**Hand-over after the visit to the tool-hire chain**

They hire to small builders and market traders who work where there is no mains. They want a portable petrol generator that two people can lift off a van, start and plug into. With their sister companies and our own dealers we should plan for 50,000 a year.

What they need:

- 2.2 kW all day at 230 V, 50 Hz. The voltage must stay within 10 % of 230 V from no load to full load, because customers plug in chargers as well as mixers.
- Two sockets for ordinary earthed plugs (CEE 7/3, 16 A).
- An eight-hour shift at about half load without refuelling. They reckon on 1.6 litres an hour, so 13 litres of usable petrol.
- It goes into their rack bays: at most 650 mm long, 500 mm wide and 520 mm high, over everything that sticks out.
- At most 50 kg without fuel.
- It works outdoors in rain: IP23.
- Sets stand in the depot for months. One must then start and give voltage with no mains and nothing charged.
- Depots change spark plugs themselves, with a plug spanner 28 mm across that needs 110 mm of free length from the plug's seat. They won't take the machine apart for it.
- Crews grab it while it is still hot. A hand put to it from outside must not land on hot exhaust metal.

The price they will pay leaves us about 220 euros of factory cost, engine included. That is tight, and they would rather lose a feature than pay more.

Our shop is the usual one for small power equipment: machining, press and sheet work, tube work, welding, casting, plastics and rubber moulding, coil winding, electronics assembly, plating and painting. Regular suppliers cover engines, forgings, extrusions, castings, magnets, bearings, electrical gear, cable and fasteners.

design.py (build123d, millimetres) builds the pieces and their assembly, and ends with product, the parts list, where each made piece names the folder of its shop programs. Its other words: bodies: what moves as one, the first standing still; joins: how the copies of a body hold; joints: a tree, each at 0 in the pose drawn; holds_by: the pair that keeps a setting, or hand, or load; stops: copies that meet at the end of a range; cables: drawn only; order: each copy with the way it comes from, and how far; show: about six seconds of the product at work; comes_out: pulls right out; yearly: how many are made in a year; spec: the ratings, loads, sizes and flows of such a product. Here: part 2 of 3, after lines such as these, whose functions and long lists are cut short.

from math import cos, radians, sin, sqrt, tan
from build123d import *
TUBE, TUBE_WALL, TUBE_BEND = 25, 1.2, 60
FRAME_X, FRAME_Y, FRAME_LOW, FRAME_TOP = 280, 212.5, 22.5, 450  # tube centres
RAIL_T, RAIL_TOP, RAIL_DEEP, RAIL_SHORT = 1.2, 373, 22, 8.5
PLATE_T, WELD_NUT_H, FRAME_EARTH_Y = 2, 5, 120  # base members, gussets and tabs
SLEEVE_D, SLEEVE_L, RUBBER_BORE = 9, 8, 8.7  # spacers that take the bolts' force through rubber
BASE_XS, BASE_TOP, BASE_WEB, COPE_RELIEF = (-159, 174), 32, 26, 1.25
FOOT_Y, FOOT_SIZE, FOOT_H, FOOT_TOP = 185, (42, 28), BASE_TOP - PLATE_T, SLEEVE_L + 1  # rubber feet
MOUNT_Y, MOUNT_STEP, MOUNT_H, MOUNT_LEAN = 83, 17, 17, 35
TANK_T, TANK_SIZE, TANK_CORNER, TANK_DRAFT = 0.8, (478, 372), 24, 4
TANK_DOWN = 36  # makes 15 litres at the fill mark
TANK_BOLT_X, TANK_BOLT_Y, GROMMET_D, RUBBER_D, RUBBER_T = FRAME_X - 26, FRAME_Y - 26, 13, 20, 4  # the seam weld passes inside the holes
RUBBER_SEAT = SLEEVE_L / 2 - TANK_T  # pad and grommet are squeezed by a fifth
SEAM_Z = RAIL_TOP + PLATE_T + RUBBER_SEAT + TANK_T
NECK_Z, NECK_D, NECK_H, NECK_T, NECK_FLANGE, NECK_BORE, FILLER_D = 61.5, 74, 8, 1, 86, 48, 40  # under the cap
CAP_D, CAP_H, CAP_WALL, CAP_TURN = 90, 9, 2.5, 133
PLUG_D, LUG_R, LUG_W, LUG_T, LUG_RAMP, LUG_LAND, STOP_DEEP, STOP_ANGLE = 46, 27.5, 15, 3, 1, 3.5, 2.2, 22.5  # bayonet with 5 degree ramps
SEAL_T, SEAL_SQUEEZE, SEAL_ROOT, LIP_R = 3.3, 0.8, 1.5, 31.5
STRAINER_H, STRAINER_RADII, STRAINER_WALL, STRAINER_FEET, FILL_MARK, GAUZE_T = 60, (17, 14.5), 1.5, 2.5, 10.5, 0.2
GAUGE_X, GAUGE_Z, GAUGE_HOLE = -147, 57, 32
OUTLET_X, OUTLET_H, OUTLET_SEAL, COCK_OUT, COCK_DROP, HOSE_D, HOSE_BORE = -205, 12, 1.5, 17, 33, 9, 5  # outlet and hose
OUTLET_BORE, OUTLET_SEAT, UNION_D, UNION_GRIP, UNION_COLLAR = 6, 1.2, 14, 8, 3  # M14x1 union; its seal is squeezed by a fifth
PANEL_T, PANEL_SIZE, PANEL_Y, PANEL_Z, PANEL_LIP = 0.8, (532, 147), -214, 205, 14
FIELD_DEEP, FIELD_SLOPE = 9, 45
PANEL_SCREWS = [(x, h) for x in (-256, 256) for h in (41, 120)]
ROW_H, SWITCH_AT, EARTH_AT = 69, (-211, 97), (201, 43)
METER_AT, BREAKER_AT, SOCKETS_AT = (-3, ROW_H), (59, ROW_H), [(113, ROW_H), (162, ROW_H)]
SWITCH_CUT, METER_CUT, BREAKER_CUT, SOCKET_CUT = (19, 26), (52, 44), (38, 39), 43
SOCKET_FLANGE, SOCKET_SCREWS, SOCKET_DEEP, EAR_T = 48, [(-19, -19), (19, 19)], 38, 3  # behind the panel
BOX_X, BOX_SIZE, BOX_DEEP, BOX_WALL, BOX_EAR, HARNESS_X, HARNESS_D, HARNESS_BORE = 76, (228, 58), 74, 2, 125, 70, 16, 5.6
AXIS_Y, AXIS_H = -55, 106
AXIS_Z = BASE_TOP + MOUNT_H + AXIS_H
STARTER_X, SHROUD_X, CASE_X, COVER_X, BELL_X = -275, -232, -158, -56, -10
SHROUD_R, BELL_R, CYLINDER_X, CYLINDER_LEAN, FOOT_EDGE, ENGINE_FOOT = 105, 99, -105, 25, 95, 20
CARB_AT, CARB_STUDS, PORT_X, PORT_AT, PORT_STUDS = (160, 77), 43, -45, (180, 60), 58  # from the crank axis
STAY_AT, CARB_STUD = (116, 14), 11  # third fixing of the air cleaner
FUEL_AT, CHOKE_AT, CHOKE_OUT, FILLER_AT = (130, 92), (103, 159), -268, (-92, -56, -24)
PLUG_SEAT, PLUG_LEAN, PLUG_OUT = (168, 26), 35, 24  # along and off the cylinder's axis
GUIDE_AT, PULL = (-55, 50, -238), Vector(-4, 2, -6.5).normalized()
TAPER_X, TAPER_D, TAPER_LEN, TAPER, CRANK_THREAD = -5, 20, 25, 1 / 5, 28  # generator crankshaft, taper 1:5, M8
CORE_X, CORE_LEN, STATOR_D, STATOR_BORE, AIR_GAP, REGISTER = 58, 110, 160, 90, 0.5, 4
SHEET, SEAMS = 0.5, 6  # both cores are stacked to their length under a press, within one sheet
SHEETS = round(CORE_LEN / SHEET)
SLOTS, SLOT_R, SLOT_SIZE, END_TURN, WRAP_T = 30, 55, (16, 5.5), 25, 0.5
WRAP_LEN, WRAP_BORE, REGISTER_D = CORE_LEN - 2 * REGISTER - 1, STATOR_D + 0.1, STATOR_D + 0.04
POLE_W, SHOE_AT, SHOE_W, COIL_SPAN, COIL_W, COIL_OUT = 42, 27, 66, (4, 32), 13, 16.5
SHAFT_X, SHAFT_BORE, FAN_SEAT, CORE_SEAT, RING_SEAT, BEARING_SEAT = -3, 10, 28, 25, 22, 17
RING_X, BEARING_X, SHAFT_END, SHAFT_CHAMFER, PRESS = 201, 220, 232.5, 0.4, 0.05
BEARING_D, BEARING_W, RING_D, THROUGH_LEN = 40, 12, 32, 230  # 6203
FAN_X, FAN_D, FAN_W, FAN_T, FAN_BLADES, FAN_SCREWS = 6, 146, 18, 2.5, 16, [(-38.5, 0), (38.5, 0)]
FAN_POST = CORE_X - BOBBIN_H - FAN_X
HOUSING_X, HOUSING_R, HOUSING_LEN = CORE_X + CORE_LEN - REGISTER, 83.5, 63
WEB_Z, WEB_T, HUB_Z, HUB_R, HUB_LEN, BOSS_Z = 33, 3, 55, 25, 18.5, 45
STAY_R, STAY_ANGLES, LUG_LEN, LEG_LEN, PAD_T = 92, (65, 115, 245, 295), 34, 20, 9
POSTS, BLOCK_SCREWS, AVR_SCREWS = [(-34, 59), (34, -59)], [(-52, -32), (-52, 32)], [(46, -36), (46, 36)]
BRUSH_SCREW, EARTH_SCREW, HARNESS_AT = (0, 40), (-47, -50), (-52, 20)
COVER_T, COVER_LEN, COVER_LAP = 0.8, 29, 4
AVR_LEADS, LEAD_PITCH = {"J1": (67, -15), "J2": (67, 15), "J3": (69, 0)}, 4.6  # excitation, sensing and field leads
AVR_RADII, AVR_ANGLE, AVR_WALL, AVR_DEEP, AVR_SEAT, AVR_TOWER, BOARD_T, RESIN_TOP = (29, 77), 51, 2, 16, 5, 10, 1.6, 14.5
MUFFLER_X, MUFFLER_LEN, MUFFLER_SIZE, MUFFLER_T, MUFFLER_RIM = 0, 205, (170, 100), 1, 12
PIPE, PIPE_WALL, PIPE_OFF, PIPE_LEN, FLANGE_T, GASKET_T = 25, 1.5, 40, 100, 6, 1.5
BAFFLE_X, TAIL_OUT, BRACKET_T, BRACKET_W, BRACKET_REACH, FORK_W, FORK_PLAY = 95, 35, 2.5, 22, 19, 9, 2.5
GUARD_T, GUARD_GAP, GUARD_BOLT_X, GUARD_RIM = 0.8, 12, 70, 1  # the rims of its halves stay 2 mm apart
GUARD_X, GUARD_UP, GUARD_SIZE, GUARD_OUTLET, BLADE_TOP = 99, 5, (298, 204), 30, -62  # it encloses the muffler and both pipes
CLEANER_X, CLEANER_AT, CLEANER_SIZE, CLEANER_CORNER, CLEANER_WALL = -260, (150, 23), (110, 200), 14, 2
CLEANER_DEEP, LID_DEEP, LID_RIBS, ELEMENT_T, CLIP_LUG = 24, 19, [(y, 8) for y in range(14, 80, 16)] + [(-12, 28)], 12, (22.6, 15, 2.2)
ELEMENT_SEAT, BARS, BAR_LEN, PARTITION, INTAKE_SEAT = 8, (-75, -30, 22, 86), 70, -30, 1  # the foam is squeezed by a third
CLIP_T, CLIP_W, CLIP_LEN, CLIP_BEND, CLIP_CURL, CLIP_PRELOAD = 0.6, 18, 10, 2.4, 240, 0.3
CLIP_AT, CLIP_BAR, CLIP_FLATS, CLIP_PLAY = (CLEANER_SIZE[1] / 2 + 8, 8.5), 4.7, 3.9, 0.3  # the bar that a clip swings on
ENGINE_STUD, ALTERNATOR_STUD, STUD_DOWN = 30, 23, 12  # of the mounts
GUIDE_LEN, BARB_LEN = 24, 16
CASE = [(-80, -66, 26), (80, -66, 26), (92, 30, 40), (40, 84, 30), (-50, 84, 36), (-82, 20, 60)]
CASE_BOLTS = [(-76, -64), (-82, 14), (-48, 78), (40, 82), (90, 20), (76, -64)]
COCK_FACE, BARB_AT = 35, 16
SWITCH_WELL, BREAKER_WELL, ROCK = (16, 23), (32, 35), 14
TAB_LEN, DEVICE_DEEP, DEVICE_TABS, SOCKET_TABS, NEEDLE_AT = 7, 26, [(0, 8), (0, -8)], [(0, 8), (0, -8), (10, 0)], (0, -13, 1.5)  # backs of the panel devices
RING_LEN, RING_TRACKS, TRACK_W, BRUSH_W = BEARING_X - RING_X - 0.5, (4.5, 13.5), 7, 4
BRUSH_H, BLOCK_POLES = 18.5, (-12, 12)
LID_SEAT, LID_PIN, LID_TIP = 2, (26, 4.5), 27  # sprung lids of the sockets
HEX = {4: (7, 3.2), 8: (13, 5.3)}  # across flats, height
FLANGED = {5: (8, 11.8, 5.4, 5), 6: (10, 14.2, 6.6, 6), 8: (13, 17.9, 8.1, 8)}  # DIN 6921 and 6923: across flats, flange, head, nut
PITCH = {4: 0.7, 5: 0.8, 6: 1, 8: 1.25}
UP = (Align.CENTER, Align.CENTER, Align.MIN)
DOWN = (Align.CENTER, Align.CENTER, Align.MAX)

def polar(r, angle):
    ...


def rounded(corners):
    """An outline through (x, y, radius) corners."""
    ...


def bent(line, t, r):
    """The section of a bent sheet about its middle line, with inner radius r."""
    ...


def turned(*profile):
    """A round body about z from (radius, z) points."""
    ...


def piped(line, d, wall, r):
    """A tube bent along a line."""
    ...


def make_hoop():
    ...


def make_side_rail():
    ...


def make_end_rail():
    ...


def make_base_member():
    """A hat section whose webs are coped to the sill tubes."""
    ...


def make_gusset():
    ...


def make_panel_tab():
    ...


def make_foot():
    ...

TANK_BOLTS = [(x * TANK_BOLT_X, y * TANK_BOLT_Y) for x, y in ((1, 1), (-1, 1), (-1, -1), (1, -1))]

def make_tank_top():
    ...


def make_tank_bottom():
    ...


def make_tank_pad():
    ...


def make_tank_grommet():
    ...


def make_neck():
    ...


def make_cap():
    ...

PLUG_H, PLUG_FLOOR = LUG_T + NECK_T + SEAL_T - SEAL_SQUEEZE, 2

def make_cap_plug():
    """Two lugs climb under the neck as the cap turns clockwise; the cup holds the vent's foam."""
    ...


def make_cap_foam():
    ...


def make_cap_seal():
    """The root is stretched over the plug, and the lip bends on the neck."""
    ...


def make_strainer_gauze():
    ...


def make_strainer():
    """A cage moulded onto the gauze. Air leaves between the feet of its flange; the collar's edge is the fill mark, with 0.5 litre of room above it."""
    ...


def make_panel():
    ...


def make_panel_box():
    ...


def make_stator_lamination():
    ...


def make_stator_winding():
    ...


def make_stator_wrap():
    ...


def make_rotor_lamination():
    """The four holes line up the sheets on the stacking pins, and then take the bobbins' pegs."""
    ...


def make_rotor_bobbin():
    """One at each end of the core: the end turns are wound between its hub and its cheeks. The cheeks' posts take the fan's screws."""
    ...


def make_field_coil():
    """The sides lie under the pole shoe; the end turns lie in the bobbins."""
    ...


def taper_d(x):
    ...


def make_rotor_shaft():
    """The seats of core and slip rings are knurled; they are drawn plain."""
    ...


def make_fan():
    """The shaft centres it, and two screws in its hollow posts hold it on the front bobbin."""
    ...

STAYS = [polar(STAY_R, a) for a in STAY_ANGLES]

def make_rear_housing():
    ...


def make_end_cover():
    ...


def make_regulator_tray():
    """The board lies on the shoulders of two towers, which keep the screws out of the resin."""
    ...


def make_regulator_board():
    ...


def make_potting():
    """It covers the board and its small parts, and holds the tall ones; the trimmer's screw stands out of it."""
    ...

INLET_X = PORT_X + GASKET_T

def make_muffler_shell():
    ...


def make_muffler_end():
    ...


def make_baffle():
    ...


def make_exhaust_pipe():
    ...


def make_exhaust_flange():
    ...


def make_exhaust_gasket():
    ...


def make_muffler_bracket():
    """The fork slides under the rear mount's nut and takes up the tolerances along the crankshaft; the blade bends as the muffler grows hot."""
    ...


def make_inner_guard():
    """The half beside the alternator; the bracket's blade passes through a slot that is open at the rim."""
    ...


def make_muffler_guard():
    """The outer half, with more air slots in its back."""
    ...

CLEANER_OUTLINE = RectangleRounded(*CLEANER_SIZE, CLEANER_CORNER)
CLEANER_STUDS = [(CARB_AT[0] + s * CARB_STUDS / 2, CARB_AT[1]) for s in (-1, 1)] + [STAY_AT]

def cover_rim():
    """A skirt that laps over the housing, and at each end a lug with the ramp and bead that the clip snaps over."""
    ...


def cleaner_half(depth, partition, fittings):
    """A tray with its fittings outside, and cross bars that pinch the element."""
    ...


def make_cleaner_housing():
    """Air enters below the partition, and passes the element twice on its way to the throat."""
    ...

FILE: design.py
def make_cleaner_cover():
    with BuildPart() as p:
        add(cleaner_half(LID_DEEP, BAR_LEN, cover_rim()))
        for z, mode, inset in ((LID_DEEP, Mode.ADD, 0), (LID_DEEP - CLEANER_WALL, Mode.SUBTRACT, 2)):  # ribs and label field, hollow behind
            with BuildSketch(Plane.XY.offset(z)):
                for y, high in LID_RIBS:
                    with Locations((0, y)):
                        RectangleRounded(84 - inset, high - inset, 2)
            extrude(amount=1, taper=30, mode=mode)
    return p.part

def make_filter_element():
    with BuildPart() as p:
        with BuildSketch():
            add(CLEANER_OUTLINE)
            offset(amount=1 - CLEANER_WALL)  # it presses on the walls
        extrude(amount=ELEMENT_T / 2, both=True)
    return p.part


def make_intake_gasket():
    with BuildPart() as p:
        with BuildSketch():
            SlotCenterToCenter(CARB_STUDS, 34)
            Circle(13, mode=Mode.SUBTRACT)
            with GridLocations(CARB_STUDS, 0, 2, 1):
                Circle(SLEEVE_D / 2, mode=Mode.SUBTRACT)
        extrude(amount=INTAKE_SEAT + 0.25)
    return p.part


CLIP_GRIP, CURL_R = CLIP_AT[1] + CLIP_LUG[2] - CLIP_PRELOAD, CLIP_BEND + CLIP_T / 2  # from the bar to the nose, which presses on the cover's lug
CLIP_SECTION = [(0, CURL_R), (CLIP_LEN, CURL_R), (CLIP_LEN, -CLIP_GRIP - 5), (-0.5, 0.2 - CLIP_GRIP), (-3.5, -CLIP_GRIP - 2.3)]


def make_cleaner_clip():
    """Its curl stays on the housing's bar; a thumb on the bow swings the nose off the cover."""
    with BuildPart() as p:
        with BuildSketch(Plane.YZ):
            with BuildLine():
                CenterArc((0, 0), CURL_R, 90, CLIP_CURL)
            trace(line_width=CLIP_T)
            add(bent(CLIP_SECTION, CLIP_T, CLIP_BEND))
        extrude(amount=CLIP_W / 2, both=True)
    return p.part


# ---------------------------------------------------------------- bought: fasteners
def hexagon(flats, high):
    with BuildPart() as p:
        with BuildSketch():
            RegularPolygon(flats / 2, 6, major_radius=False)
        extrude(amount=high)
    return p.part


def nut(d):
    return hexagon(*HEX[d]) - Cylinder(d / 2, 20)


def flanged(d, high):
    return hexagon(FLANGED[d][0], high) + Cylinder(FLANGED[d][1] / 2, 1.2, align=UP)


def flange_bolt(d, length):
    return flanged(d, FLANGED[d][2]) + Cylinder(d / 2, length, align=DOWN)


def flange_nut(d):
    return flanged(d, FLANGED[d][3]) - Cylinder(d / 2, 20)


def ring(outer, bore, high):
    return turned((bore / 2, 0), (outer / 2, 0), (outer / 2, high), (bore / 2, high))


def pan_screw(d, length, head, high):
    with BuildPart() as p:
        Cylinder(head / 2, high, align=UP)
        fillet(p.edges().sort_by(Axis.Z)[-1], high / 2)
        Cylinder(d / 2, length, align=DOWN)
        with Locations((0, 0, high)), PolarLocations(0, 2, angular_range=180):
            Box(d, 1, 4, mode=Mode.SUBTRACT)
    return p.part


def bushing(sheet):
    """Strain relief: a flange on the sheet's face at z = 0, a barb behind it, and a bore that grips three cores."""
    r, bore = HARNESS_D / 2 - 0.1, HARNESS_BORE / 2
    return turned((bore, 3), (r + 3, 3), (r + 3, 0), (r, 0), (r, -sheet), (r + 0.7, -sheet), (r - 0.5, -sheet - 4), (bore, -sheet - 4))


def thread(d, pitch, start, end, male=False):
    return {"male": male, "d": d, "pitch": pitch, "from": start, "to": end}


def make_mount(stud):
    """Slanted rubber mount; x points outward from the upper stud."""
    rise, top = Vector(polar(1, MOUNT_LEAN)), MOUNT_H - 1.25
    low_knee, high_knee = Vector(27, 1.25), Vector(14, top)
    with BuildPart() as p:
        extrude(Plane.XZ * bent([(7, 1.25), low_knee, low_knee + rise * 27], 2.5, 2.5), 15, both=True)
        extrude(Plane.XZ * bent([(-11, top), high_knee, high_knee + rise * 29], 2.5, 2.5), 15, both=True)
        with BuildSketch(Plane.XZ):
            Polygon(low_knee + rise * 2, low_knee + rise * 24, high_knee + rise * 26, high_knee + rise * 4, align=None)
        extrude(amount=13, both=True)
        with Locations((0, 0, MOUNT_H)):
            Cylinder(4, stud, align=UP)
        with Locations((MOUNT_STEP, 0)):
            Cylinder(4, STUD_DOWN, align=DOWN)
    return p.part


# ---------------------------------------------------------------- bought: engine (x to the back, y up, z along the crankshaft)
CARB_X = CLEANER_X + CLEANER_DEEP + INTAKE_SEAT
COCK_X = OUTLET_X - COCK_OUT
FILLER = Plane(FILLER_AT, x_dir=(0, 0, 1), z_dir=(*polar(1, 145), 0))
SPARK_PLUG = Pos(0, 0, CYLINDER_X) * Rot(0, 0, CYLINDER_LEAN) * Pos(PLUG_SEAT) * Rot(0, 0, PLUG_LEAN - 90) * Rot(-90, 0, 0)
GUIDE = Plane(GUIDE_AT, x_dir=Vector(0, 1, 0) - PULL * PULL.Y, z_dir=PULL)


def make_engine():
    with BuildPart() as p:
        extrude(Plane.XY.offset(CASE_X + 12) * rounded(CASE), COVER_X - CASE_X - 12)
        extrude(Plane.XY.offset(COVER_X) * offset(rounded(CASE), 3, mode=Mode.PRIVATE), 12)
        extrude(Plane.XY.offset(COVER_X + 12) * rounded(CASE), BELL_X - COVER_X - 12, taper=10)
        with Locations((0, 0, CASE_X)):
            Cylinder(SHROUD_R - 6, 12, align=UP)
        with BuildSketch(Plane.XY.offset(CASE_X + 12)), Locations((0, -76)):  # sump
            RectangleRounded(172, 44, 14)
        extrude(amount=COVER_X - CASE_X - 10)
        with Locations((0, ENGINE_FOOT / 2 - AXIS_H, BASE_XS[0] - 13)):  # base
            Box(2 * FOOT_EDGE, ENGINE_FOOT, 114, align=UP)
        with Locations(Plane.XZ.offset(AXIS_H - ENGINE_FOOT)), Locations((-MOUNT_Y, BASE_XS[0]), (MOUNT_Y, BASE_XS[0])):
            Cylinder(4.5, ENGINE_FOOT, align=UP, mode=Mode.SUBTRACT)
        with Locations(Plane((-FOOT_EDGE, 10 - AXIS_H, CYLINDER_X), z_dir=(-1, 0, 0))):  # drain plug
            Cylinder(10, 2.5, align=UP)
            add(hexagon(12, 9))
        for z in (-122, -104):  # ribs
            extrude(Plane.XY.offset(z) * rounded([(-88, -86, 1), (-70, -86, 1), (-70, -40, 1), (-86, -42, 2), (-89, -60, 8)]), 4)
        with Locations((-82, -50, CASE_X + 14)):
            Cylinder(6, COVER_X - CASE_X - 14, align=UP)
        for z, lean in ((-92, 32), (-52, -4), (-40, -20)):
            with Locations(Plane((-78, -36, z), x_dir=(1, 0, 0), z_dir=(0, *polar(1, lean)))):
                Cone(8, 7, 62, align=UP)
        with Locations((-84, -40, CASE_X + 14)):
            Cylinder(7, 22, align=UP)
        with Locations(Plane((-84, -40, CASE_X + 20), z_dir=(-1, 0, 0))):  # bolt in the boss beside the shroud
            add(hexagon(10, 13))
        with Locations(Plane((-80, -34, -92), z_dir=(-1, 0, 0))):  # oil level switch
            add(hexagon(15, 12))
        with Locations((0, 0, COVER_X - 14)), Locations(*CASE_BOLTS):
            Cylinder(9, 28, align=UP)
            add(hexagon(10, 34))
        with Locations(FILLER):
            Cylinder(14, 40, align=DOWN)
        bore, end = REGISTER_D / 2, CORE_X + REGISTER
        add(turned((0, BELL_X), (BELL_R - 9, BELL_X), (BELL_R, BELL_X + 16), (BELL_R, end - 24), (BELL_R - 4, end - 22), (BELL_R - 6, end - 12), (bore + 3, end - 10), (bore + 3, end), (bore, end), (bore, CORE_X),
                   (bore - 3, CORE_X), (bore - 3, end - 24), (BELL_R - 5, end - 30), (BELL_R - 5, BELL_X + 16), (BELL_R - 12, BELL_X + 3), (0, BELL_X + 3)))
        with Locations((0, 0, BELL_X + 9)), PolarLocations(BELL_R - 5, 13, 240, 260):  # cooling air outlets
            Box(24, 26, 6, mode=Mode.SUBTRACT)
        with Locations((0, 0, end)), Locations(*STAYS):
            Cylinder(7.5, 26, align=DOWN)
            Hole(3, 22)
        with Locations((0, 0, BELL_X + 3)):
            Hole(TAPER_D / 2 + 0.04, 50)
        barrel = Plane((0, 0, CYLINDER_X), x_dir=(0, 0, 1), z_dir=(*polar(1, CYLINDER_LEAN), 0))
        with Locations(barrel):  # cylinder, fins, head and rocker cover
            Cylinder(40, 225, align=UP)
        with BuildSketch(*[barrel.offset(z) for z in range(96, 226, 9)]):
            RectangleRounded(102, 98, 14)
        extrude(amount=3)
        with BuildSketch(barrel.offset(225)):
            RectangleRounded(84, 76, 20)
        extrude(amount=28, taper=10)
        with Locations(SPARK_PLUG):  # the plug leans to the back, in a well that takes its spanner
            Cylinder(16, 80, align=UP, mode=Mode.SUBTRACT)
            add(hexagon(20.8, 14))
            Cylinder(5.5, PLUG_OUT, align=UP)
        with BuildSketch(Plane.XY.offset(PORT_X)), Locations(PORT_AT):  # exhaust port
            SlotCenterToCenter(PORT_STUDS, 44, rotation=90)
        extrude(amount=-24)
        with Locations((*PORT_AT, PORT_X)):
            Hole(11, 20)
            with GridLocations(0, PORT_STUDS, 1, 2):
                Cylinder(4, 19, align=UP)
        with BuildSketch(Plane.XY.offset(CARB_X)), Locations(CARB_AT):  # carburettor
            SlotCenterToCenter(CARB_STUDS, 34)
        extrude(amount=7)
        with Locations((*CARB_AT, CARB_X)):
            Cylinder(18, CYLINDER_X - CARB_X, align=UP)
            Cylinder(12, 40, align=UP, mode=Mode.SUBTRACT)
            with GridLocations(CARB_STUDS, 0, 2, 1):
                Cylinder(3, CARB_STUD, align=DOWN)
            with Locations((0, -15, 36)):
                Cylinder(25, 40, rotation=(90, 0, 0), align=UP)
        with Locations(Plane((*FUEL_AT, COCK_X), z_dir=(0, 1, 0))):
            Cylinder(HOSE_BORE / 2 + 0.5, BARB_LEN, align=UP)
            Box(16, 34, 14, align=DOWN)
            Cylinder(2, BARB_LEN, align=UP, mode=Mode.SUBTRACT)
        extrude(Plane.XY.offset(COCK_X + 8) * rounded([(150, 85, 2), (170, 85, 2), (164, 130, 10), (CHOKE_AT[0] + 4, CHOKE_AT[1] + 10, 7), (CHOKE_AT[0] - 14, CHOKE_AT[1] + 2, 7), (146, 118, 10)]), 3)
        with Locations((*CHOKE_AT, COCK_X + 11)):  # bracket and guide of the choke pull
            Cylinder(6, 32, align=DOWN)
            Hole(2.05, 32)
    return p.part


def make_shroud():
    with BuildPart() as p:
        add(turned((0, SHROUD_X), (SHROUD_R - 11, SHROUD_X), (SHROUD_R, SHROUD_X + 13), (SHROUD_R, CASE_X), (0, CASE_X)))
        extrude(Plane.XY.offset(CASE_X) * rounded([(10, 100, 5), (70, -40, 5), (134, 8, 12), (92, 102, 25)]), -34, dir=(0, 0, 1))
        with Locations((*STAY_AT, CARB_X)):
            Cylinder(7, CASE_X - CARB_X, align=UP)
            Cylinder(3, CARB_STUD, align=DOWN)
        with Locations((0, -62, CASE_X - 20)):
            Box(2 * SHROUD_R, 50, 20, align=(Align.CENTER, Align.MAX, Align.MIN), mode=Mode.SUBTRACT)
    return p.part


def make_starter():
    with BuildPart() as p:
        add(turned((0, STARTER_X - 1.5), (29, STARTER_X - 1.5), (31, STARTER_X), (66, STARTER_X), (72, STARTER_X + 5), (82, SHROUD_X - 4), (92, SHROUD_X - 4), (92, SHROUD_X), (0, SHROUD_X)))
        with BuildSketch(Plane.XY.offset(STARTER_X)), PolarLocations(50, 20):
            SlotOverall(30, 6)
        extrude(amount=12, mode=Mode.SUBTRACT)
        with Locations((0, 0, STARTER_X + 21)), PolarLocations(76, 20, 9):
            Box(14, 7, 22, mode=Mode.SUBTRACT)
        with Locations((0, 0, SHROUD_X - 9)), PolarLocations(86.5, 3, 100):
            add(hexagon(9, 5))
        with Locations(GUIDE):
            Cylinder(9, GUIDE_LEN, align=UP)
        with Locations(GUIDE.offset(GUIDE_LEN)):
            Hole(5.1, 10)
    return p.part


def make_grip():
    with BuildPart() as p:
        with BuildSketch(Plane.XZ):
            add(rounded([(-7, 0, 1), (7, 0, 1), (9, 12, 6), (32, 14, 5), (32, 28, 7), (-32, 28, 7), (-32, 14, 5), (-9, 12, 6)]))
        extrude(amount=7, both=True)
        chamfer(p.edges().group_by(Axis.Y)[0] + p.edges().group_by(Axis.Y)[-1], 0.9)
        Cylinder(5, 10, align=DOWN)
    return p.part


def make_crankshaft():
    end = TAPER_X + TAPER_LEN
    return turned((0, BELL_X - 47), (TAPER_D / 2, BELL_X - 47), (TAPER_D / 2, TAPER_X), (taper_d(end) / 2, end), (4, end), (4, end - CRANK_THREAD), (0, end - CRANK_THREAD))


def make_choke():
    with BuildPart() as p:
        Torus(9, 2, rotation=(0, 90, 0))
        with Locations((0, 0, 9)):
            Cylinder(2, COCK_X + 11 - CHOKE_OUT - 9, align=UP)
    return p.part


def make_dipstick():
    with BuildPart() as p:
        Cylinder(17, 6, align=UP)
        with BuildSketch(Plane.YZ), Locations((0, 10)):
            RectangleRounded(30, 18, 6)
        extrude(amount=2.5, both=True)
    return p.part


def make_plug_cap():
    with BuildPart() as p:
        Cone(10, 8, 36, align=UP)
        with Locations((0, 0, 29)):
            Cylinder(6, 26, rotation=(0, -90, 0), align=UP)
    return p.part

# ---------------------------------------------------------------- bought: fuel fittings
COCK_Z = SEAM_Z - TANK_T - TANK_DOWN - OUTLET_H - OUTLET_SEAT - COCK_DROP
HOSE_LINE = [(COCK_X, BARB_AT, COCK_Z), (COCK_X, AXIS_Y + FUEL_AT[0], COCK_Z), (COCK_X, AXIS_Y + FUEL_AT[0], AXIS_Z + FUEL_AT[1] + 2)]


def make_outlet_spigot():
    return turned((OUTLET_BORE / 2, 0), (UNION_D / 2, 0), (UNION_D / 2, OUTLET_H - 2), (10, OUTLET_H - 2), (10, OUTLET_H), (OUTLET_BORE / 2, OUTLET_H))


def make_union_nut():
    """It draws the cock's collar onto the seal, whichever way the cock points; z = 0 is its shoulder."""
    deep = UNION_COLLAR + OUTLET_SEAT + UNION_GRIP
    with BuildPart() as p:
        with Locations((0, 0, -2.5)):
            add(hexagon(19, deep + 2.5))
        Cylinder(UNION_D / 2, deep, align=UP, mode=Mode.SUBTRACT)
        Hole(5.1)
    return p.part

def make_cock():
    with BuildPart() as p:
        with Locations((9, 0, 0)):
            Cylinder(13, COCK_FACE + 9, rotation=(0, -90, 0), align=UP)
        Cylinder(8, COCK_DROP - 16, align=UP)
        Cylinder(5, COCK_DROP, align=UP)
        with Locations((0, 0, COCK_DROP)):
            Cylinder(UNION_D / 2 - 0.7, UNION_COLLAR, align=DOWN)
        with Locations((-COCK_OUT, 0, 0)):
            Cylinder(11, 30, align=DOWN)  # sediment cup
            Cylinder(HOSE_BORE / 2 + 0.5, BARB_AT + 14, rotation=(-90, 0, 0), align=UP)
            Cylinder(2, BARB_AT + 14, rotation=(-90, 0, 0), align=UP, mode=Mode.SUBTRACT)
        with Locations((-COCK_OUT, 0, -36)):
            add(hexagon(10, 6))
        Cylinder(2.5, COCK_DROP, align=UP, mode=Mode.SUBTRACT)
        with Locations((3, 0, 0)):
            Cylinder(7, COCK_FACE + 3, rotation=(0, -90, 0), align=UP, mode=Mode.SUBTRACT)
    return p.part


def make_cock_lever():
    with BuildPart() as p:
        with Locations((-5, 0, 0)):
            Cylinder(6.97, COCK_FACE + 1, rotation=(0, -90, 0), align=UP)
            Cylinder(2.5, COCK_OUT - 2.5, rotation=(0, -90, 0), align=UP, mode=Mode.SUBTRACT)
        with Locations((-COCK_OUT, 0, 0)):
            Cylinder(2, 8, rotation=(-90, 0, 0), align=UP, mode=Mode.SUBTRACT)
        with BuildSketch(Plane.YZ.offset(-COCK_FACE - 1)), Locations((0, -14)):
            SlotOverall(38, 8, rotation=90)
        extrude(amount=-6)
    return p.part


def make_gauge():
    r = GAUGE_HOLE / 2
    return turned((0, 4), (17, 4), (18, 3), (24, 3), (26, 2), (26, 0), (r, 0), (r, -TANK_T), (r + 0.6, -TANK_T), (r - 1, -6), (11, -6), (11, -85), (0, -85))


# ---------------------------------------------------------------- bought: electrical parts (z = 0 is the panel's face)
def snap_in(bezel, high, cut, deep, tabs):
    """A panel device with a bezel, two barbs and flat terminals."""
    with BuildPart() as p:
        with BuildSketch():
            RectangleRounded(*bezel, 2.5)
        extrude(amount=high, taper=10)
        with BuildSketch():
            RectangleRounded(cut[0] - 0.2, cut[1] - 0.2, 1.2)
        extrude(amount=-deep)
        with BuildSketch(Plane.YZ):
            Polygon((-cut[1] / 2 - 0.5, -PANEL_T), (1 - cut[1] / 2, -9), (cut[1] / 2 - 1, -9), (cut[1] / 2 + 0.5, -PANEL_T), align=None)
        extrude(amount=4, both=True)
        with Locations(*[(*at, -deep) for at in tabs]):
            Box(6.3, 0.8, TAB_LEN, align=DOWN)
    return p.part


def make_switch():
    with BuildPart() as p:
        add(snap_in((23, 30), 2.5, SWITCH_CUT, DEVICE_DEEP, DEVICE_TABS))
        Box(*SWITCH_WELL, 16, mode=Mode.SUBTRACT)
    return p.part


def make_tab_sleeve():
    with BuildPart() as p:
        Box(9.5, 5, 21, align=DOWN)
        Box(6.3, 0.75, TAB_LEN, align=DOWN, mode=Mode.SUBTRACT)  # its spring rolls grip the tab
        Hole(1.1)
    return p.part


def make_rocker(well):
    half = well[1] / 2 - 1.5
    with BuildPart() as p:
        with BuildSketch(Plane.YZ):
            Polygon((-half, -2), (half, -2), (half, 4), (0, 4.5), (-half, 7), align=None)
        extrude(amount=well[0] / 2 - 0.05, both=True)
    return p.part


def make_voltmeter():
    with BuildPart() as p:
        add(snap_in((58, 50), 5, METER_CUT, DEVICE_DEEP, DEVICE_TABS))
        with Locations((0, 0, 1)):
            Box(48, 40, 4, align=UP, mode=Mode.SUBTRACT)
        with Locations((*NEEDLE_AT[:2], 1)):
            Hole(1.05, 5)
            with PolarLocations(26, 13, 50, 80, endpoint=True):  # scale, 25 V a tick
                Box(5, 0.6, 0.6, mode=Mode.SUBTRACT)
    return p.part


def make_needle():
    with BuildPart() as p:
        Cylinder(2.5, 1, align=UP)
        Cylinder(1, 5.5, align=DOWN)
        Box(26, 0.8, 0.6, rotation=(0, 0, 130), align=(Align.MIN, Align.CENTER, Align.MIN))
    return p.part


def make_breaker():
    with BuildPart() as p:
        add(snap_in((44, 45), 4, BREAKER_CUT, DEVICE_DEEP, DEVICE_TABS))
        Box(*BREAKER_WELL, 16, mode=Mode.SUBTRACT)
    return p.part


def make_socket():
    """CEE 7/3: a recess 17.5 deep, for pins 4.8 x 19 at 19 mm centres. Two screws through the lid's frame and the panel hold its flange."""
    r, floor = SOCKET_CUT / 2 - 0.1, -15.5
    with BuildPart() as p:
        with BuildSketch(Plane.XY.offset(-PANEL_T)):
            RectangleRounded(SOCKET_FLANGE, SOCKET_FLANGE, 5)
            Circle(r - 1, mode=Mode.SUBTRACT)
            with Locations(*SOCKET_SCREWS):
                Circle(2.25, mode=Mode.SUBTRACT)
        extrude(amount=-EAR_T)
        add(turned((19, 2), (r - 0.5, 2), (r, 1), (r, -PANEL_T), (r - 0.9, -PANEL_T), (r - 0.9, -SOCKET_DEEP), (0, -SOCKET_DEEP), (0, floor), (19, floor)))
        with Locations((0, 0, floor)):
            with GridLocations(19, 0, 2, 1):
                Cylinder(2.7, 20, align=DOWN, mode=Mode.SUBTRACT)
            with GridLocations(0, 36, 1, 2):  # earth clips
                Box(4, 3, 14, align=UP)
        with Locations(*[(*at, -SOCKET_DEEP) for at in SOCKET_TABS]):
            Box(6.3, 0.8, TAB_LEN, align=DOWN)
    return p.part


def make_socket_frame():
    """It lies round the socket's rim, and carries the lid's pin between two ears."""
    y, z = LID_PIN
    with BuildPart() as p:
        with BuildSketch():
            with Locations((0, 2.5)):
                RectangleRounded(SOCKET_FLANGE, SOCKET_FLANGE + 5, 5)
            Circle(SOCKET_CUT / 2 + 0.1, mode=Mode.SUBTRACT)
            with Locations(*SOCKET_SCREWS):
                Circle(2.25, mode=Mode.SUBTRACT)
        extrude(amount=LID_SEAT)
        with Locations((-9.5, y, 0), (9.5, y, 0)):
            Box(2.5, 5, z + 2, align=UP)
        with Locations((0, y, z)):
            Cylinder(1.2, 19, rotation=(0, 90, 0))
    return p.part


def make_socket_lid():
    """It lies on the socket's rim; a lip below lifts it."""
    y, z = LID_PIN
    with BuildPart() as p:
        with BuildSketch(Plane.XY.offset(LID_SEAT)):
            Circle(SOCKET_CUT / 2 + 0.9)
            with Locations((0, (y - LID_TIP) / 2)):
                Rectangle(16, y + LID_TIP)
        extrude(amount=2)
        with Locations((0, y, z)):
            Cylinder(2.4, 16, rotation=(0, 90, 0))
            Cylinder(1.25, 20, rotation=(0, 90, 0), mode=Mode.SUBTRACT)
    return p.part


def make_slip_rings():
    with BuildPart() as p:
        Cylinder(RING_D / 2 - 1, RING_LEN, align=UP)
        with Locations(*[(0, 0, z) for z in RING_TRACKS]):
            Cylinder(RING_D / 2, TRACK_W)
        Hole(RING_SEAT / 2)
    return p.part


def make_brush_holder():
    with BuildPart() as p:
        with Locations((0, 33)):
            Box(16, 26, BRUSH_H, align=UP)
        with Locations(*[(0, RING_D / 2 + 2, z + RING_X - HOUSING_X - WEB_Z - WEB_T) for z in RING_TRACKS]):
            Box(6, 5, BRUSH_W)
        Cylinder(RING_D / 2, BRUSH_H, align=UP, mode=Mode.SUBTRACT)
        with Locations(BRUSH_SCREW):
            Hole(2.75)
        with Locations((-4, 30, BRUSH_H), (4, 30, BRUSH_H)):
            Box(0.8, 4.8, TAB_LEN, align=UP)
    return p.part


def make_terminal_block():
    with BuildPart() as p:
        with BuildSketch():
            SlotCenterToCenter(BLOCK_SCREWS[1][1] - BLOCK_SCREWS[0][1], 16, rotation=90)
        extrude(amount=5)
        Box(18, 46, 10, align=UP)
        with Locations((0, 0, 8)):  # barbs for the cover
            Box(19, 8, 1.5, align=UP)
        with GridLocations(0, 22.5, 1, 3):
            Box(18, 1.5, 20, align=UP)
        with Locations(*[(0, y, 10) for y in BLOCK_POLES]):
            Cylinder(2.5, 10, align=UP)
            add(hexagon(8, 5))
        with Locations(*[(0, y) for _, y in BLOCK_SCREWS]):
            Hole(2.75)
    return p.part


def make_terminal_cover():
    """It keeps spray off the studs; the leads pass through two notches on the outer side."""
    with BuildPart() as p:
        with Locations((0, 0, 6)):
            Box(21, 49.5, 18.5, align=UP)
            Box(18, 46.5, 17, align=UP, mode=Mode.SUBTRACT)
            with Locations(*[(-10, y) for y in BLOCK_POLES]):
                Box(3, 7, 15, align=UP, mode=Mode.SUBTRACT)
        with Locations((0, 0, 8)):
            Box(21, 8, 1.5, align=UP, mode=Mode.SUBTRACT)
    return p.part


# ---------------------------------------------------------------- places
def station(x, u=0, v=0):
    """On the crank axis at x, then u to the back and v up."""
    return Plane((x, AXIS_Y + u, AXIS_Z + v), x_dir=(0, 1, 0), z_dir=(1, 0, 0)).location


FLIP, HALF_TURN = Rot(180, 0, 0), Rot(0, 0, 180)
ENGINE, HOUSING = station(0), station(HOUSING_X)
PANEL = Plane((0, PANEL_Y, PANEL_Z), x_dir=(1, 0, 0), z_dir=(0, -1, 0)).location
FIELD = PANEL * Pos(0, 0, -FIELD_DEEP)
BOX = FIELD * Pos(BOX_X, ROW_H, -PANEL_T) * FLIP
NECK = Pos(0, 0, SEAM_Z + TANK_T + NECK_Z)
NECK_TOP = NECK * Pos(0, 0, NECK_H)
COCK = Pos(OUTLET_X, 0, COCK_Z)
CLEANER = station(CLEANER_X, *CLEANER_AT)
MUFFLER = station(MUFFLER_X, PORT_AT[0], PORT_AT[1] - PIPE_OFF)
GUARD = Plane((GUARD_X, MUFFLER.position.Y, MUFFLER.position.Z + GUARD_UP), x_dir=(1, 0, 0), z_dir=(0, -1, 0)).location
GUARDS = [GUARD, GUARD * FLIP]  # inner and outer half
GUARD_POSTS = [at * Pos(s * GUARD_BOLT_X, 0, MUFFLER_SIZE[1] / 2) for at in GUARDS for s in (-1, 1)]
GUSSETS = [Pos(*at, RAIL_TOP) * Rot(0, 0, 90 * k) for k, at in enumerate(TANK_BOLTS)]
TABS = [PANEL * Pos(x, h, -PANEL_T - PLATE_T) * Rot(0, 0, 180 * (x < 0)) for x, h in PANEL_SCREWS]
FRAME_EARTH = Pos(BASE_XS[0], FRAME_EARTH_Y, BASE_TOP)
COVER = HOUSING * Pos(0, 0, HOUSING_LEN - COVER_LAP)
BOARD = HOUSING * Pos(0, 0, BOSS_Z + AVR_SEAT)
BLOCK = HOUSING * Pos(BLOCK_SCREWS[0][0], 0, BOSS_Z)
GRIP = ENGINE * GUIDE.offset(GUIDE_LEN).location
PLUG_CAP = ENGINE * SPARK_PLUG * Pos(0, 0, PLUG_OUT)
STUDS = [BOX * Pos(s * BOX_EAR, 0) for s in (-1, 1)]
SOCKET_FIXINGS = [FIELD * Pos(socket) * Pos(*at, 0) for socket in SOCKETS_AT for at in SOCKET_SCREWS]
CLIPS = [CLEANER * turn * Pos(0, *CLIP_AT) for turn in (Location(), HALF_TURN)]
STRAINER, CAP_PLUG = NECK * Pos(0, 0, STRAINER_FEET) * FLIP, NECK_TOP * Pos(0, 0, -NECK_T - LUG_T)
FEET = [Pos(x, s * FOOT_Y, 0) for x in BASE_XS for s in (-1, 1)]
MOUNTS = [Pos(x, AXIS_Y + s * MOUNT_Y, BASE_TOP) * Rot(0, 0, s * 90) for x in BASE_XS for s in (-1, 1)]
SOLES = (ENGINE_FOOT, ENGINE_FOOT, PAD_T, PAD_T + BRACKET_T)

if __name__ == "__main__":
    hoop, side_rail, end_rail, base, gusset, tab, foot = make_hoop(), make_side_rail(), make_end_rail(), make_base_member(), make_gusset(), make_panel_tab(), make_foot()
    stator_sheet, rotor_sheet, coil, dish_end, pipe = make_stator_lamination(), make_rotor_lamination(), make_field_coil(), make_muffler_end(), make_exhaust_pipe()
    engine_mount, alternator_mount, socket, clip, tab_sleeve = make_mount(ENGINE_STUD), make_mount(ALTERNATOR_STUD), make_socket(), make_cleaner_clip(), make_tab_sleeve()
    m4_nut, m6_nut, m8_nut, weld_nut = nut(4) + ring(6.6, 4, 5), flange_nut(6), flange_nut(8), Box(10, 10, WELD_NUT_H, align=DOWN) - Cylinder(3, 20)
    guard_bolt, earth_bolt, m6_bolt, stay_bolt = (flange_bolt(6, length) for length in (10, 16, 20, 150))
    m5_short, m5_screw, m6_screw, stud = pan_screw(5, 10, 9.5, 3.7), pan_screw(5, 16, 9.5, 3.7), pan_screw(6, 10, 12, 4.6), Cylinder(2, 10, align=UP)
    m6_washer, m8_washer, wide_washer, hose_clip = ring(12, 6.4, 1.6), ring(16, 8.4, 1.6), ring(18, 6.4, 1.6), ring(HOSE_D + 1.2, HOSE_D - 0.4, 6)
    sleeve, short_sleeve, guard_post = ring(SLEEVE_D, 6.4, SLEEVE_L), ring(SLEEVE_D, 6.4, CLEANER_WALL + INTAKE_SEAT), ring(10, 6, GUARD_GAP)
    tank_grommet, tank_pad, bobbin, fan_screw, m5_long = make_tank_grommet(), make_tank_pad(), make_rotor_bobbin(), pan_screw(4.2, 13, 8, 3.5), pan_screw(5, 25, 9.5, 3.7)
    socket_frame, socket_lid, socket_screw = make_socket_frame(), make_socket_lid(), pan_screw(4, 12, 8, 3.1)
    assembly = Compound(children=[
        *[turn * hoop for turn in (Location(), HALF_TURN)],  # Hoop
        *[turn * Pos(0, -FRAME_Y - TUBE / 2, RAIL_TOP) * side_rail for turn in (Location(), HALF_TURN)],  # Side rail
        *[Rot(0, 0, a) * Pos(0, -FRAME_X - TUBE / 2, RAIL_TOP) * end_rail for a in (-90, 90)],  # End rail
        *[Pos(x, 0, BASE_TOP) * Rot(0, 0, 90) * base for x in BASE_XS],  # Base member
        *[at * gusset for at in GUSSETS],  # Gusset
        *[at * tab for at in TABS],  # Panel tab
        *[at * weld_nut for at in GUSSETS + TABS],  # Weld nut
        *[at * foot for at in FEET],  # Foot
        *[at * Pos(0, 0, FOOT_H - SLEEVE_L) * sleeve for at in FEET],  # Foot spacer
        *[at * Pos(0, 0, BASE_TOP) * m6_bolt for at in FEET],  # Foot bolt
        *[at * Pos(0, 0, FOOT_H - SLEEVE_L) * FLIP * m6_nut for at in FEET],  # Foot nut
        FRAME_EARTH * earth_bolt,  # Frame earth bolt-1
        FRAME_EARTH * Pos(0, 0, -PLATE_T) * FLIP * m6_nut,  # Frame earth nut-1
        *[at * engine_mount for at in MOUNTS[:2]],  # Engine mount
        *[at * alternator_mount for at in MOUNTS[2:]],  # Alternator mount
        *[at * Pos(MOUNT_STEP, 0, -PLATE_T) * FLIP * m8_nut for at in MOUNTS],  # Lower mount nut
        *[at * Pos(0, 0, MOUNT_H + t) * m8_nut for at, t in zip(MOUNTS, SOLES)],  # Upper mount nut
        ENGINE * make_engine(),  # Engine-1
        ENGINE * make_shroud(),  # Engine shroud-1
        ENGINE * make_starter(),  # Recoil starter-1
        GRIP * make_grip(),  # Starter grip-1
        ENGINE * make_crankshaft(),  # Crankshaft-1
        station(CHOKE_OUT, *CHOKE_AT) * make_choke(),  # Choke pull-1
        ENGINE * FILLER.location * make_dipstick(),  # Dipstick-1
        PLUG_CAP * make_plug_cap(),  # Plug cap-1
        ENGINE * make_rotor_shaft(),  # Rotor shaft-1
        *[station(CORE_X + k * SHEET) * rotor_sheet for k in range(SHEETS)],  # Rotor lamination
        *[at * bobbin for at in (station(CORE_X) * FLIP, station(CORE_X + CORE_LEN))],  # Rotor bobbin
        *[station(CORE_X + CORE_LEN / 2) * turn * coil for turn in (Location(), HALF_TURN)],  # Field coil
        station(FAN_X) * make_fan(),  # Fan-1
        *[station(FAN_X + FAN_POST - FAN_T, *at) * FLIP * fan_screw for at in FAN_SCREWS],  # Fan screw
        station(RING_X) * make_slip_rings(),  # Slip rings-1
        station(BEARING_X) * ring(24.4, BEARING_SEAT, BEARING_W),  # Bearing inner ring-1
        station(BEARING_X) * ring(BEARING_D, 24.5, BEARING_W),  # Bearing outer ring-1
        station(SHAFT_END) * m8_washer,  # Rotor washer-1
        station(SHAFT_END + 1.6) * ring(14.8, 8.2, 2),  # Lock washer-1
        station(SHAFT_END + 3.6) * (hexagon(*HEX[8]) + Cylinder(4, THROUGH_LEN, align=DOWN)),  # Through bolt-1
        *[station(CORE_X + k * SHEET) * stator_sheet for k in range(SHEETS)],  # Stator lamination

        station(CORE_X) * make_stator_winding(),  # Stator winding-1
        station(CORE_X + REGISTER + 0.5) * make_stator_wrap(),  # Stator wrap-1
        HOUSING * make_rear_housing(),  # Rear housing-1
        *[HOUSING * Pos(*at, LUG_LEN) * stay_bolt for at in STAYS],  # Stator bolt
        HOUSING * Pos(0, 0, WEB_Z + WEB_T) * make_brush_holder(),  # Brush holder-1
        HOUSING * Pos(*BRUSH_SCREW, WEB_Z + WEB_T + BRUSH_H) * pan_screw(5, 30, 9.5, 3.7),  # Brush screw-1
        BLOCK * make_terminal_block(),  # Terminal block-1
        BLOCK * make_terminal_cover(),  # Terminal cover-1
        *[HOUSING * Pos(*at, BOSS_Z + 5) * m5_screw for at in BLOCK_SCREWS],  # Block screw
        HOUSING * Pos(*EARTH_SCREW, BOSS_Z) * flange_bolt(5, 10),  # Earth screw-1
        HOUSING * Pos(0, 0, BOSS_Z) * make_regulator_tray(),  # Regulator tray-1
        BOARD * make_regulator_board(),  # Regulator board-1
        HOUSING * Pos(0, 0, BOSS_Z) * make_potting(),  # Potting-1
        *[HOUSING * Pos(*at, BOSS_Z + AVR_DEEP) * m5_long for at in AVR_SCREWS],  # Regulator screw
        COVER * make_end_cover(),  # End cover-1
        COVER * Pos(*HARNESS_AT, COVER_LEN) * bushing(COVER_T),  # Cover bushing-1
        *[COVER * Pos(*at, COVER_LEN) * m5_short for at in POSTS],  # Cover screw
        station(PORT_X, *PORT_AT) * make_exhaust_gasket(),  # Exhaust gasket-1
        station(INLET_X, *PORT_AT) * make_exhaust_flange(),  # Exhaust flange-1
        station(INLET_X + 2, *PORT_AT) * pipe,  # Exhaust pipe-1
        MUFFLER * Pos(0, -PIPE_OFF, MUFFLER_LEN + TAIL_OUT - PIPE_LEN) * pipe,  # Exhaust pipe-2
        MUFFLER * make_muffler_shell(),  # Muffler shell-1

        *[MUFFLER * at * dish_end for at in (Location(), Pos(0, 0, MUFFLER_LEN) * FLIP)],  # Muffler end
        MUFFLER * Pos(0, 0, BAFFLE_X) * make_baffle(),  # Baffle-1
        MOUNTS[3] * Pos(0, 0, MOUNT_H + PAD_T) * HALF_TURN * make_muffler_bracket(),  # Muffler bracket-1
        *[at * guard_post for at in GUARD_POSTS],  # Guard post
        GUARDS[0] * Pos(0, 0, GUARD_RIM) * make_inner_guard(),  # Inner guard-1
        GUARDS[1] * Pos(0, 0, GUARD_RIM) * make_muffler_guard(),  # Muffler guard-1
        *[at * Pos(0, 0, GUARD_GAP + GUARD_T) * guard_bolt for at in GUARD_POSTS],  # Guard bolt
        *[station(INLET_X + FLANGE_T, *PORT_AT) * Pos(0, s * PORT_STUDS / 2) * m8_nut for s in (-1, 1)],  # Exhaust nut
        CLEANER * make_cleaner_housing(),  # Cleaner housing-1
        station(CARB_X, *CARB_AT) * FLIP * make_intake_gasket(),  # Intake gasket-1
        *[station(CARB_X, *at) * FLIP * short_sleeve for at in CLEANER_STUDS],  # Cleaner spacer
        *[station(CARB_X - INTAKE_SEAT - CLEANER_WALL, *at) * FLIP * m6_nut for at in CLEANER_STUDS],  # Cleaner nut
        CLEANER * make_filter_element(),  # Filter element-1
        CLEANER * Rot(0, 180, 0) * make_cleaner_cover(),  # Cleaner cover-1
        *[at * clip for at in CLIPS],  # Cleaner clip
        PANEL * make_panel(),  # Panel-1
        *[PANEL * Pos(at) * m6_screw for at in PANEL_SCREWS],  # Panel screw
        FIELD * Pos(SWITCH_AT) * make_switch(),  # Engine switch-1
        FIELD * Pos(SWITCH_AT) * make_rocker(SWITCH_WELL),  # Switch rocker-1
        *[FIELD * Pos(SWITCH_AT) * Pos(*at, -DEVICE_DEEP) * tab_sleeve for at in DEVICE_TABS],  # Receptacle
        FIELD * Pos(METER_AT) * make_voltmeter(),  # Voltmeter-1
        FIELD * Pos(METER_AT) * Pos(NEEDLE_AT) * make_needle(),  # Needle-1
        FIELD * Pos(BREAKER_AT) * make_breaker(),  # Breaker-1
        FIELD * Pos(BREAKER_AT) * make_rocker(BREAKER_WELL),  # Breaker rocker-1
        *[FIELD * Pos(at) * socket_frame for at in SOCKETS_AT],  # Socket frame
        *[FIELD * Pos(at) * socket_lid for at in SOCKETS_AT],  # Socket lid
        *[at * Pos(0, 0, LID_SEAT) * socket_screw for at in SOCKET_FIXINGS],  # Socket screw
        *[FIELD * Pos(at) * socket for at in SOCKETS_AT],  # Socket
        FIELD * Pos(*EARTH_AT, -PANEL_T) * FLIP * earth_bolt,  # Earth bolt-1
        *[FIELD * Pos(*EARTH_AT, z) * m6_nut for z in (0, 7.6)],  # Earth nut
        FIELD * Pos(*EARTH_AT, 6) * m6_washer,  # Earth washer-1
        *[at * stud for at in STUDS],  # Weld stud
        *[at * Pos(0, 0, -PANEL_T - EAR_T) * FLIP * m4_nut for at in SOCKET_FIXINGS],  # Socket nut
        BOX * make_panel_box(),  # Panel box-1
        *[at * Pos(0, 0, EAR_T) * m4_nut for at in STUDS],  # Box nut
        BOX * Pos(HARNESS_X, 0, BOX_DEEP) * bushing(BOX_WALL),  # Box bushing-1
        Pos(0, 0, SEAM_Z + TANK_T) * make_tank_top(),  # Tank top-1
        Pos(0, 0, SEAM_Z - TANK_T) * FLIP * make_tank_bottom(),  # Tank bottom-1
        NECK * Pos(0, 0, NECK_T) * make_neck(),  # Neck-1
        COCK * Pos(0, 0, COCK_DROP + OUTLET_SEAT) * make_outlet_spigot(),  # Outlet spigot-1
        COCK * Pos(0, 0, COCK_DROP) * ring(12, OUTLET_BORE, OUTLET_SEAL),  # Outlet seal-1
        COCK * Pos(0, 0, COCK_DROP - UNION_COLLAR) * make_union_nut(),  # Union nut-1
        COCK * make_cock(),  # Fuel cock-1
        COCK * make_cock_lever(),  # Cock lever-1
        Pos(GAUGE_X, 0, SEAM_Z + TANK_T + GAUGE_Z) * make_gauge(),  # Level gauge-1
        *[Pos(*at, SEAM_Z - TANK_T - RUBBER_T) * tank_pad for at in TANK_BOLTS],  # Tank pad
        *[Pos(*at, RAIL_TOP + PLATE_T) * sleeve for at in TANK_BOLTS],  # Tank spacer
        *[Pos(*at, SEAM_Z + TANK_T) * tank_grommet for at in TANK_BOLTS],  # Tank grommet
        *[Pos(*at, SEAM_Z + TANK_T + RUBBER_SEAT) * wide_washer for at in TANK_BOLTS],  # Tank washer
        *[Pos(*at, SEAM_Z + TANK_T + RUBBER_SEAT + 1.6) * m6_bolt for at in TANK_BOLTS],  # Tank bolt
        Location() * piped(HOSE_LINE, HOSE_D, (HOSE_D - HOSE_BORE) / 2, 25),  # Fuel hose-1
        *[at * Pos(0, 0, 4) * hose_clip for at in (Pos(HOSE_LINE[0]) * Rot(-90, 0, 0), Pos(HOSE_LINE[-1]))],  # Hose clip
        STRAINER * make_strainer(),  # Strainer-1
        STRAINER * make_strainer_gauze(),  # Strainer gauze-1
        CAP_PLUG * make_cap_plug(),  # Cap plug-1
        CAP_PLUG * Pos(0, 0, PLUG_FLOOR) * make_cap_foam(),  # Cap foam-1
        NECK_TOP * Pos(0, 0, -SEAL_SQUEEZE) * make_cap_seal(),  # Cap seal-1
        NECK_TOP * Pos(0, 0, SEAL_T - SEAL_SQUEEZE + CAP_WALL - CAP_H) * make_cap(),  # Cap-1
    ])


# ---------------------------------------------------------------- product
def spot(place, *at):
    return list((place * Pos(*at)).position)


def copies(name, count, first=1):
    return [f"{name}-{k}" for k in range(first, count + 1)]


def made(material, finish, *names, **more):
    return {n: {"folder": n.lower().replace(" ", "_"), "material": material, "finish": finish, **more} for n in names}


def standard(size, *names):
    return {n: {"bought": size} for n in names}


def unit(name, finish, material, grams, **more):
    return {"bought": name, "finish": finish, "material": material, "grams": grams, **more}


def screws(kind, d, length, *names):
    grams = round(0.006 * d * d * (length + 2.5 * d))
    return {n: unit(f"{kind} M{d}x{length}", "zinc steel", "steel", grams, threads=[thread(d, PITCH[d], [0, 0, 0], [0, 0, -length], True)]) for n in names}


def nuts(d, grams, *names):
    return {n: unit(f"serrated flange nut DIN 6923 M{d}", "zinc steel", "steel", grams, threads=[thread(d, PITCH[d], [0, 0, 0], [0, 0, FLANGED[d][3]])]) for n in names}


def studs(d, places, start, end):
    return [thread(d, PITCH[d], [*at, start], [*at, end], True) for at in places]


def put(names, way=None, travel=40, **more):
    return {"put": [names] if isinstance(names, str) else names, **({"from": list(way), "travel": travel} if way else {}), **more}


def wire(finish, *stops, d=2.8, body="frame"):
    """A lead through (point, direction) stops."""
    return {"d": d, "finish": finish + " plastic", "through": [[body, at, list(way)] for at, way in stops]}


RIGHT, LEFT, BACK, FRONT, ABOVE, BELOW = (1, 0, 0), (-1, 0, 0), (0, 1, 0), (0, -1, 0), (0, 0, 1), (0, 0, -1)
STEEL, DC01, CORE_STEEL, GREY = "mild steel S235", "steel DC01", "electrical steel M400-50A", "dark grey paint"
MOTOR = "four-stroke petrol engine 196 cm3 4.8 kW, generator type with 1:5 taper shaft, governor, choke and recoil starter"
TAP, KILL = "fuel cock with M14x1 union nut, screen and sediment cup", "snap-in rocker switch, engine stop"
METER, TRIP = "snap-in panel voltmeter 0-300 V AC", "snap-in thermal circuit breaker 250 V 12 A"
LIDDED = "flanged panel socket CEE 7/3 250 V 16 A with sprung lid on a front frame, fixed by two M4 screws at 38 mm centres"
TERMINALS, BEARING = "two-pole stud terminal block 250 V 20 A with clip-on cover", "sealed ball bearing 6203-2RS, greased for life"
BOLT, SCREW = "serrated flange bolt DIN 6921", "pan head screw ISO 7045 with locking patch"
PULL_WAY, GUARD_WAYS = list(GRIP.z_axis.direction), list(enumerate((FRONT, FRONT, BACK, BACK), 1))
ROTOR_SHEETS, STATOR_SHEETS = copies("Rotor lamination", SHEETS), copies("Stator lamination", SHEETS)
ENGINE_PARTS = ["Engine-1", "Engine shroud-1", "Recoil starter-1", "Starter grip-1", "Crankshaft-1", "Choke pull-1", "Dipstick-1", "Plug cap-1"]


def terminal(device, k):
    return spot(FIELD * Pos(device), *SOCKET_TABS[k], 1 - (SOCKET_DEEP if device in SOCKETS_AT else DEVICE_DEEP) - TAB_LEN)


def jumper(finish, start, end):
    middle, way = (Vector(start) + Vector(end)) / 2 + Vector(BACK) * 7, (Vector(end) - Vector(start)).normalized()
    return wire(finish, (start, way + Vector(BACK) / 2), (list(middle), way), (end, way + Vector(FRONT) / 2))


def harness(k):
    """From the end cover's bushing to that of the panel box, with slack for the engine's shaking; k is the core."""
    du, dv = polar(1.7, 120 * k)
    return [(spot(COVER, HARNESS_AT[0] + du, HARNESS_AT[1] + dv, COVER_LEN), RIGHT), (spot(HOUSING, du - 42, 100 + dv, 85), (-1, 0, 1)),
            (spot(BOX, HARNESS_X + du, dv, BOX_DEEP), FRONT)]


def lead_out(angle):
    """From the stator's end turns through a window of the web."""
    return [(spot(station(CORE_X + CORE_LEN), *polar(62, angle), END_TURN), RIGHT), (spot(HOUSING, *polar(65, angle), WEB_Z + WEB_T + 3), RIGHT)]


def pad(name, pin):
    x, y = AVR_LEADS[name]
    return spot(BOARD, x, y + (pin - 1.5) * LEAD_PITCH, BOARD_T)


def swung_in(name, place):
    """A clip is hooked onto its bar while it stands open, and then swung shut."""
    moves = [list(Vector(spot(place, *move)) - place.position) for move in ((0, 0, -5), (0, -5.4, 0), (0, 0, 20), (0, 30, 0))]
    return put(name, path=moves, turn={"at": spot(place, 0, 0, 0), "axis": list(place.x_axis.direction), "angle": 90})


POLES = [spot(BLOCK, 0, y, 19) for y in BLOCK_POLES]
COIL_END, EARTH_STUD = station(CORE_X + CORE_LEN + COIL_OUT), spot(FIELD, *EARTH_AT, -4)
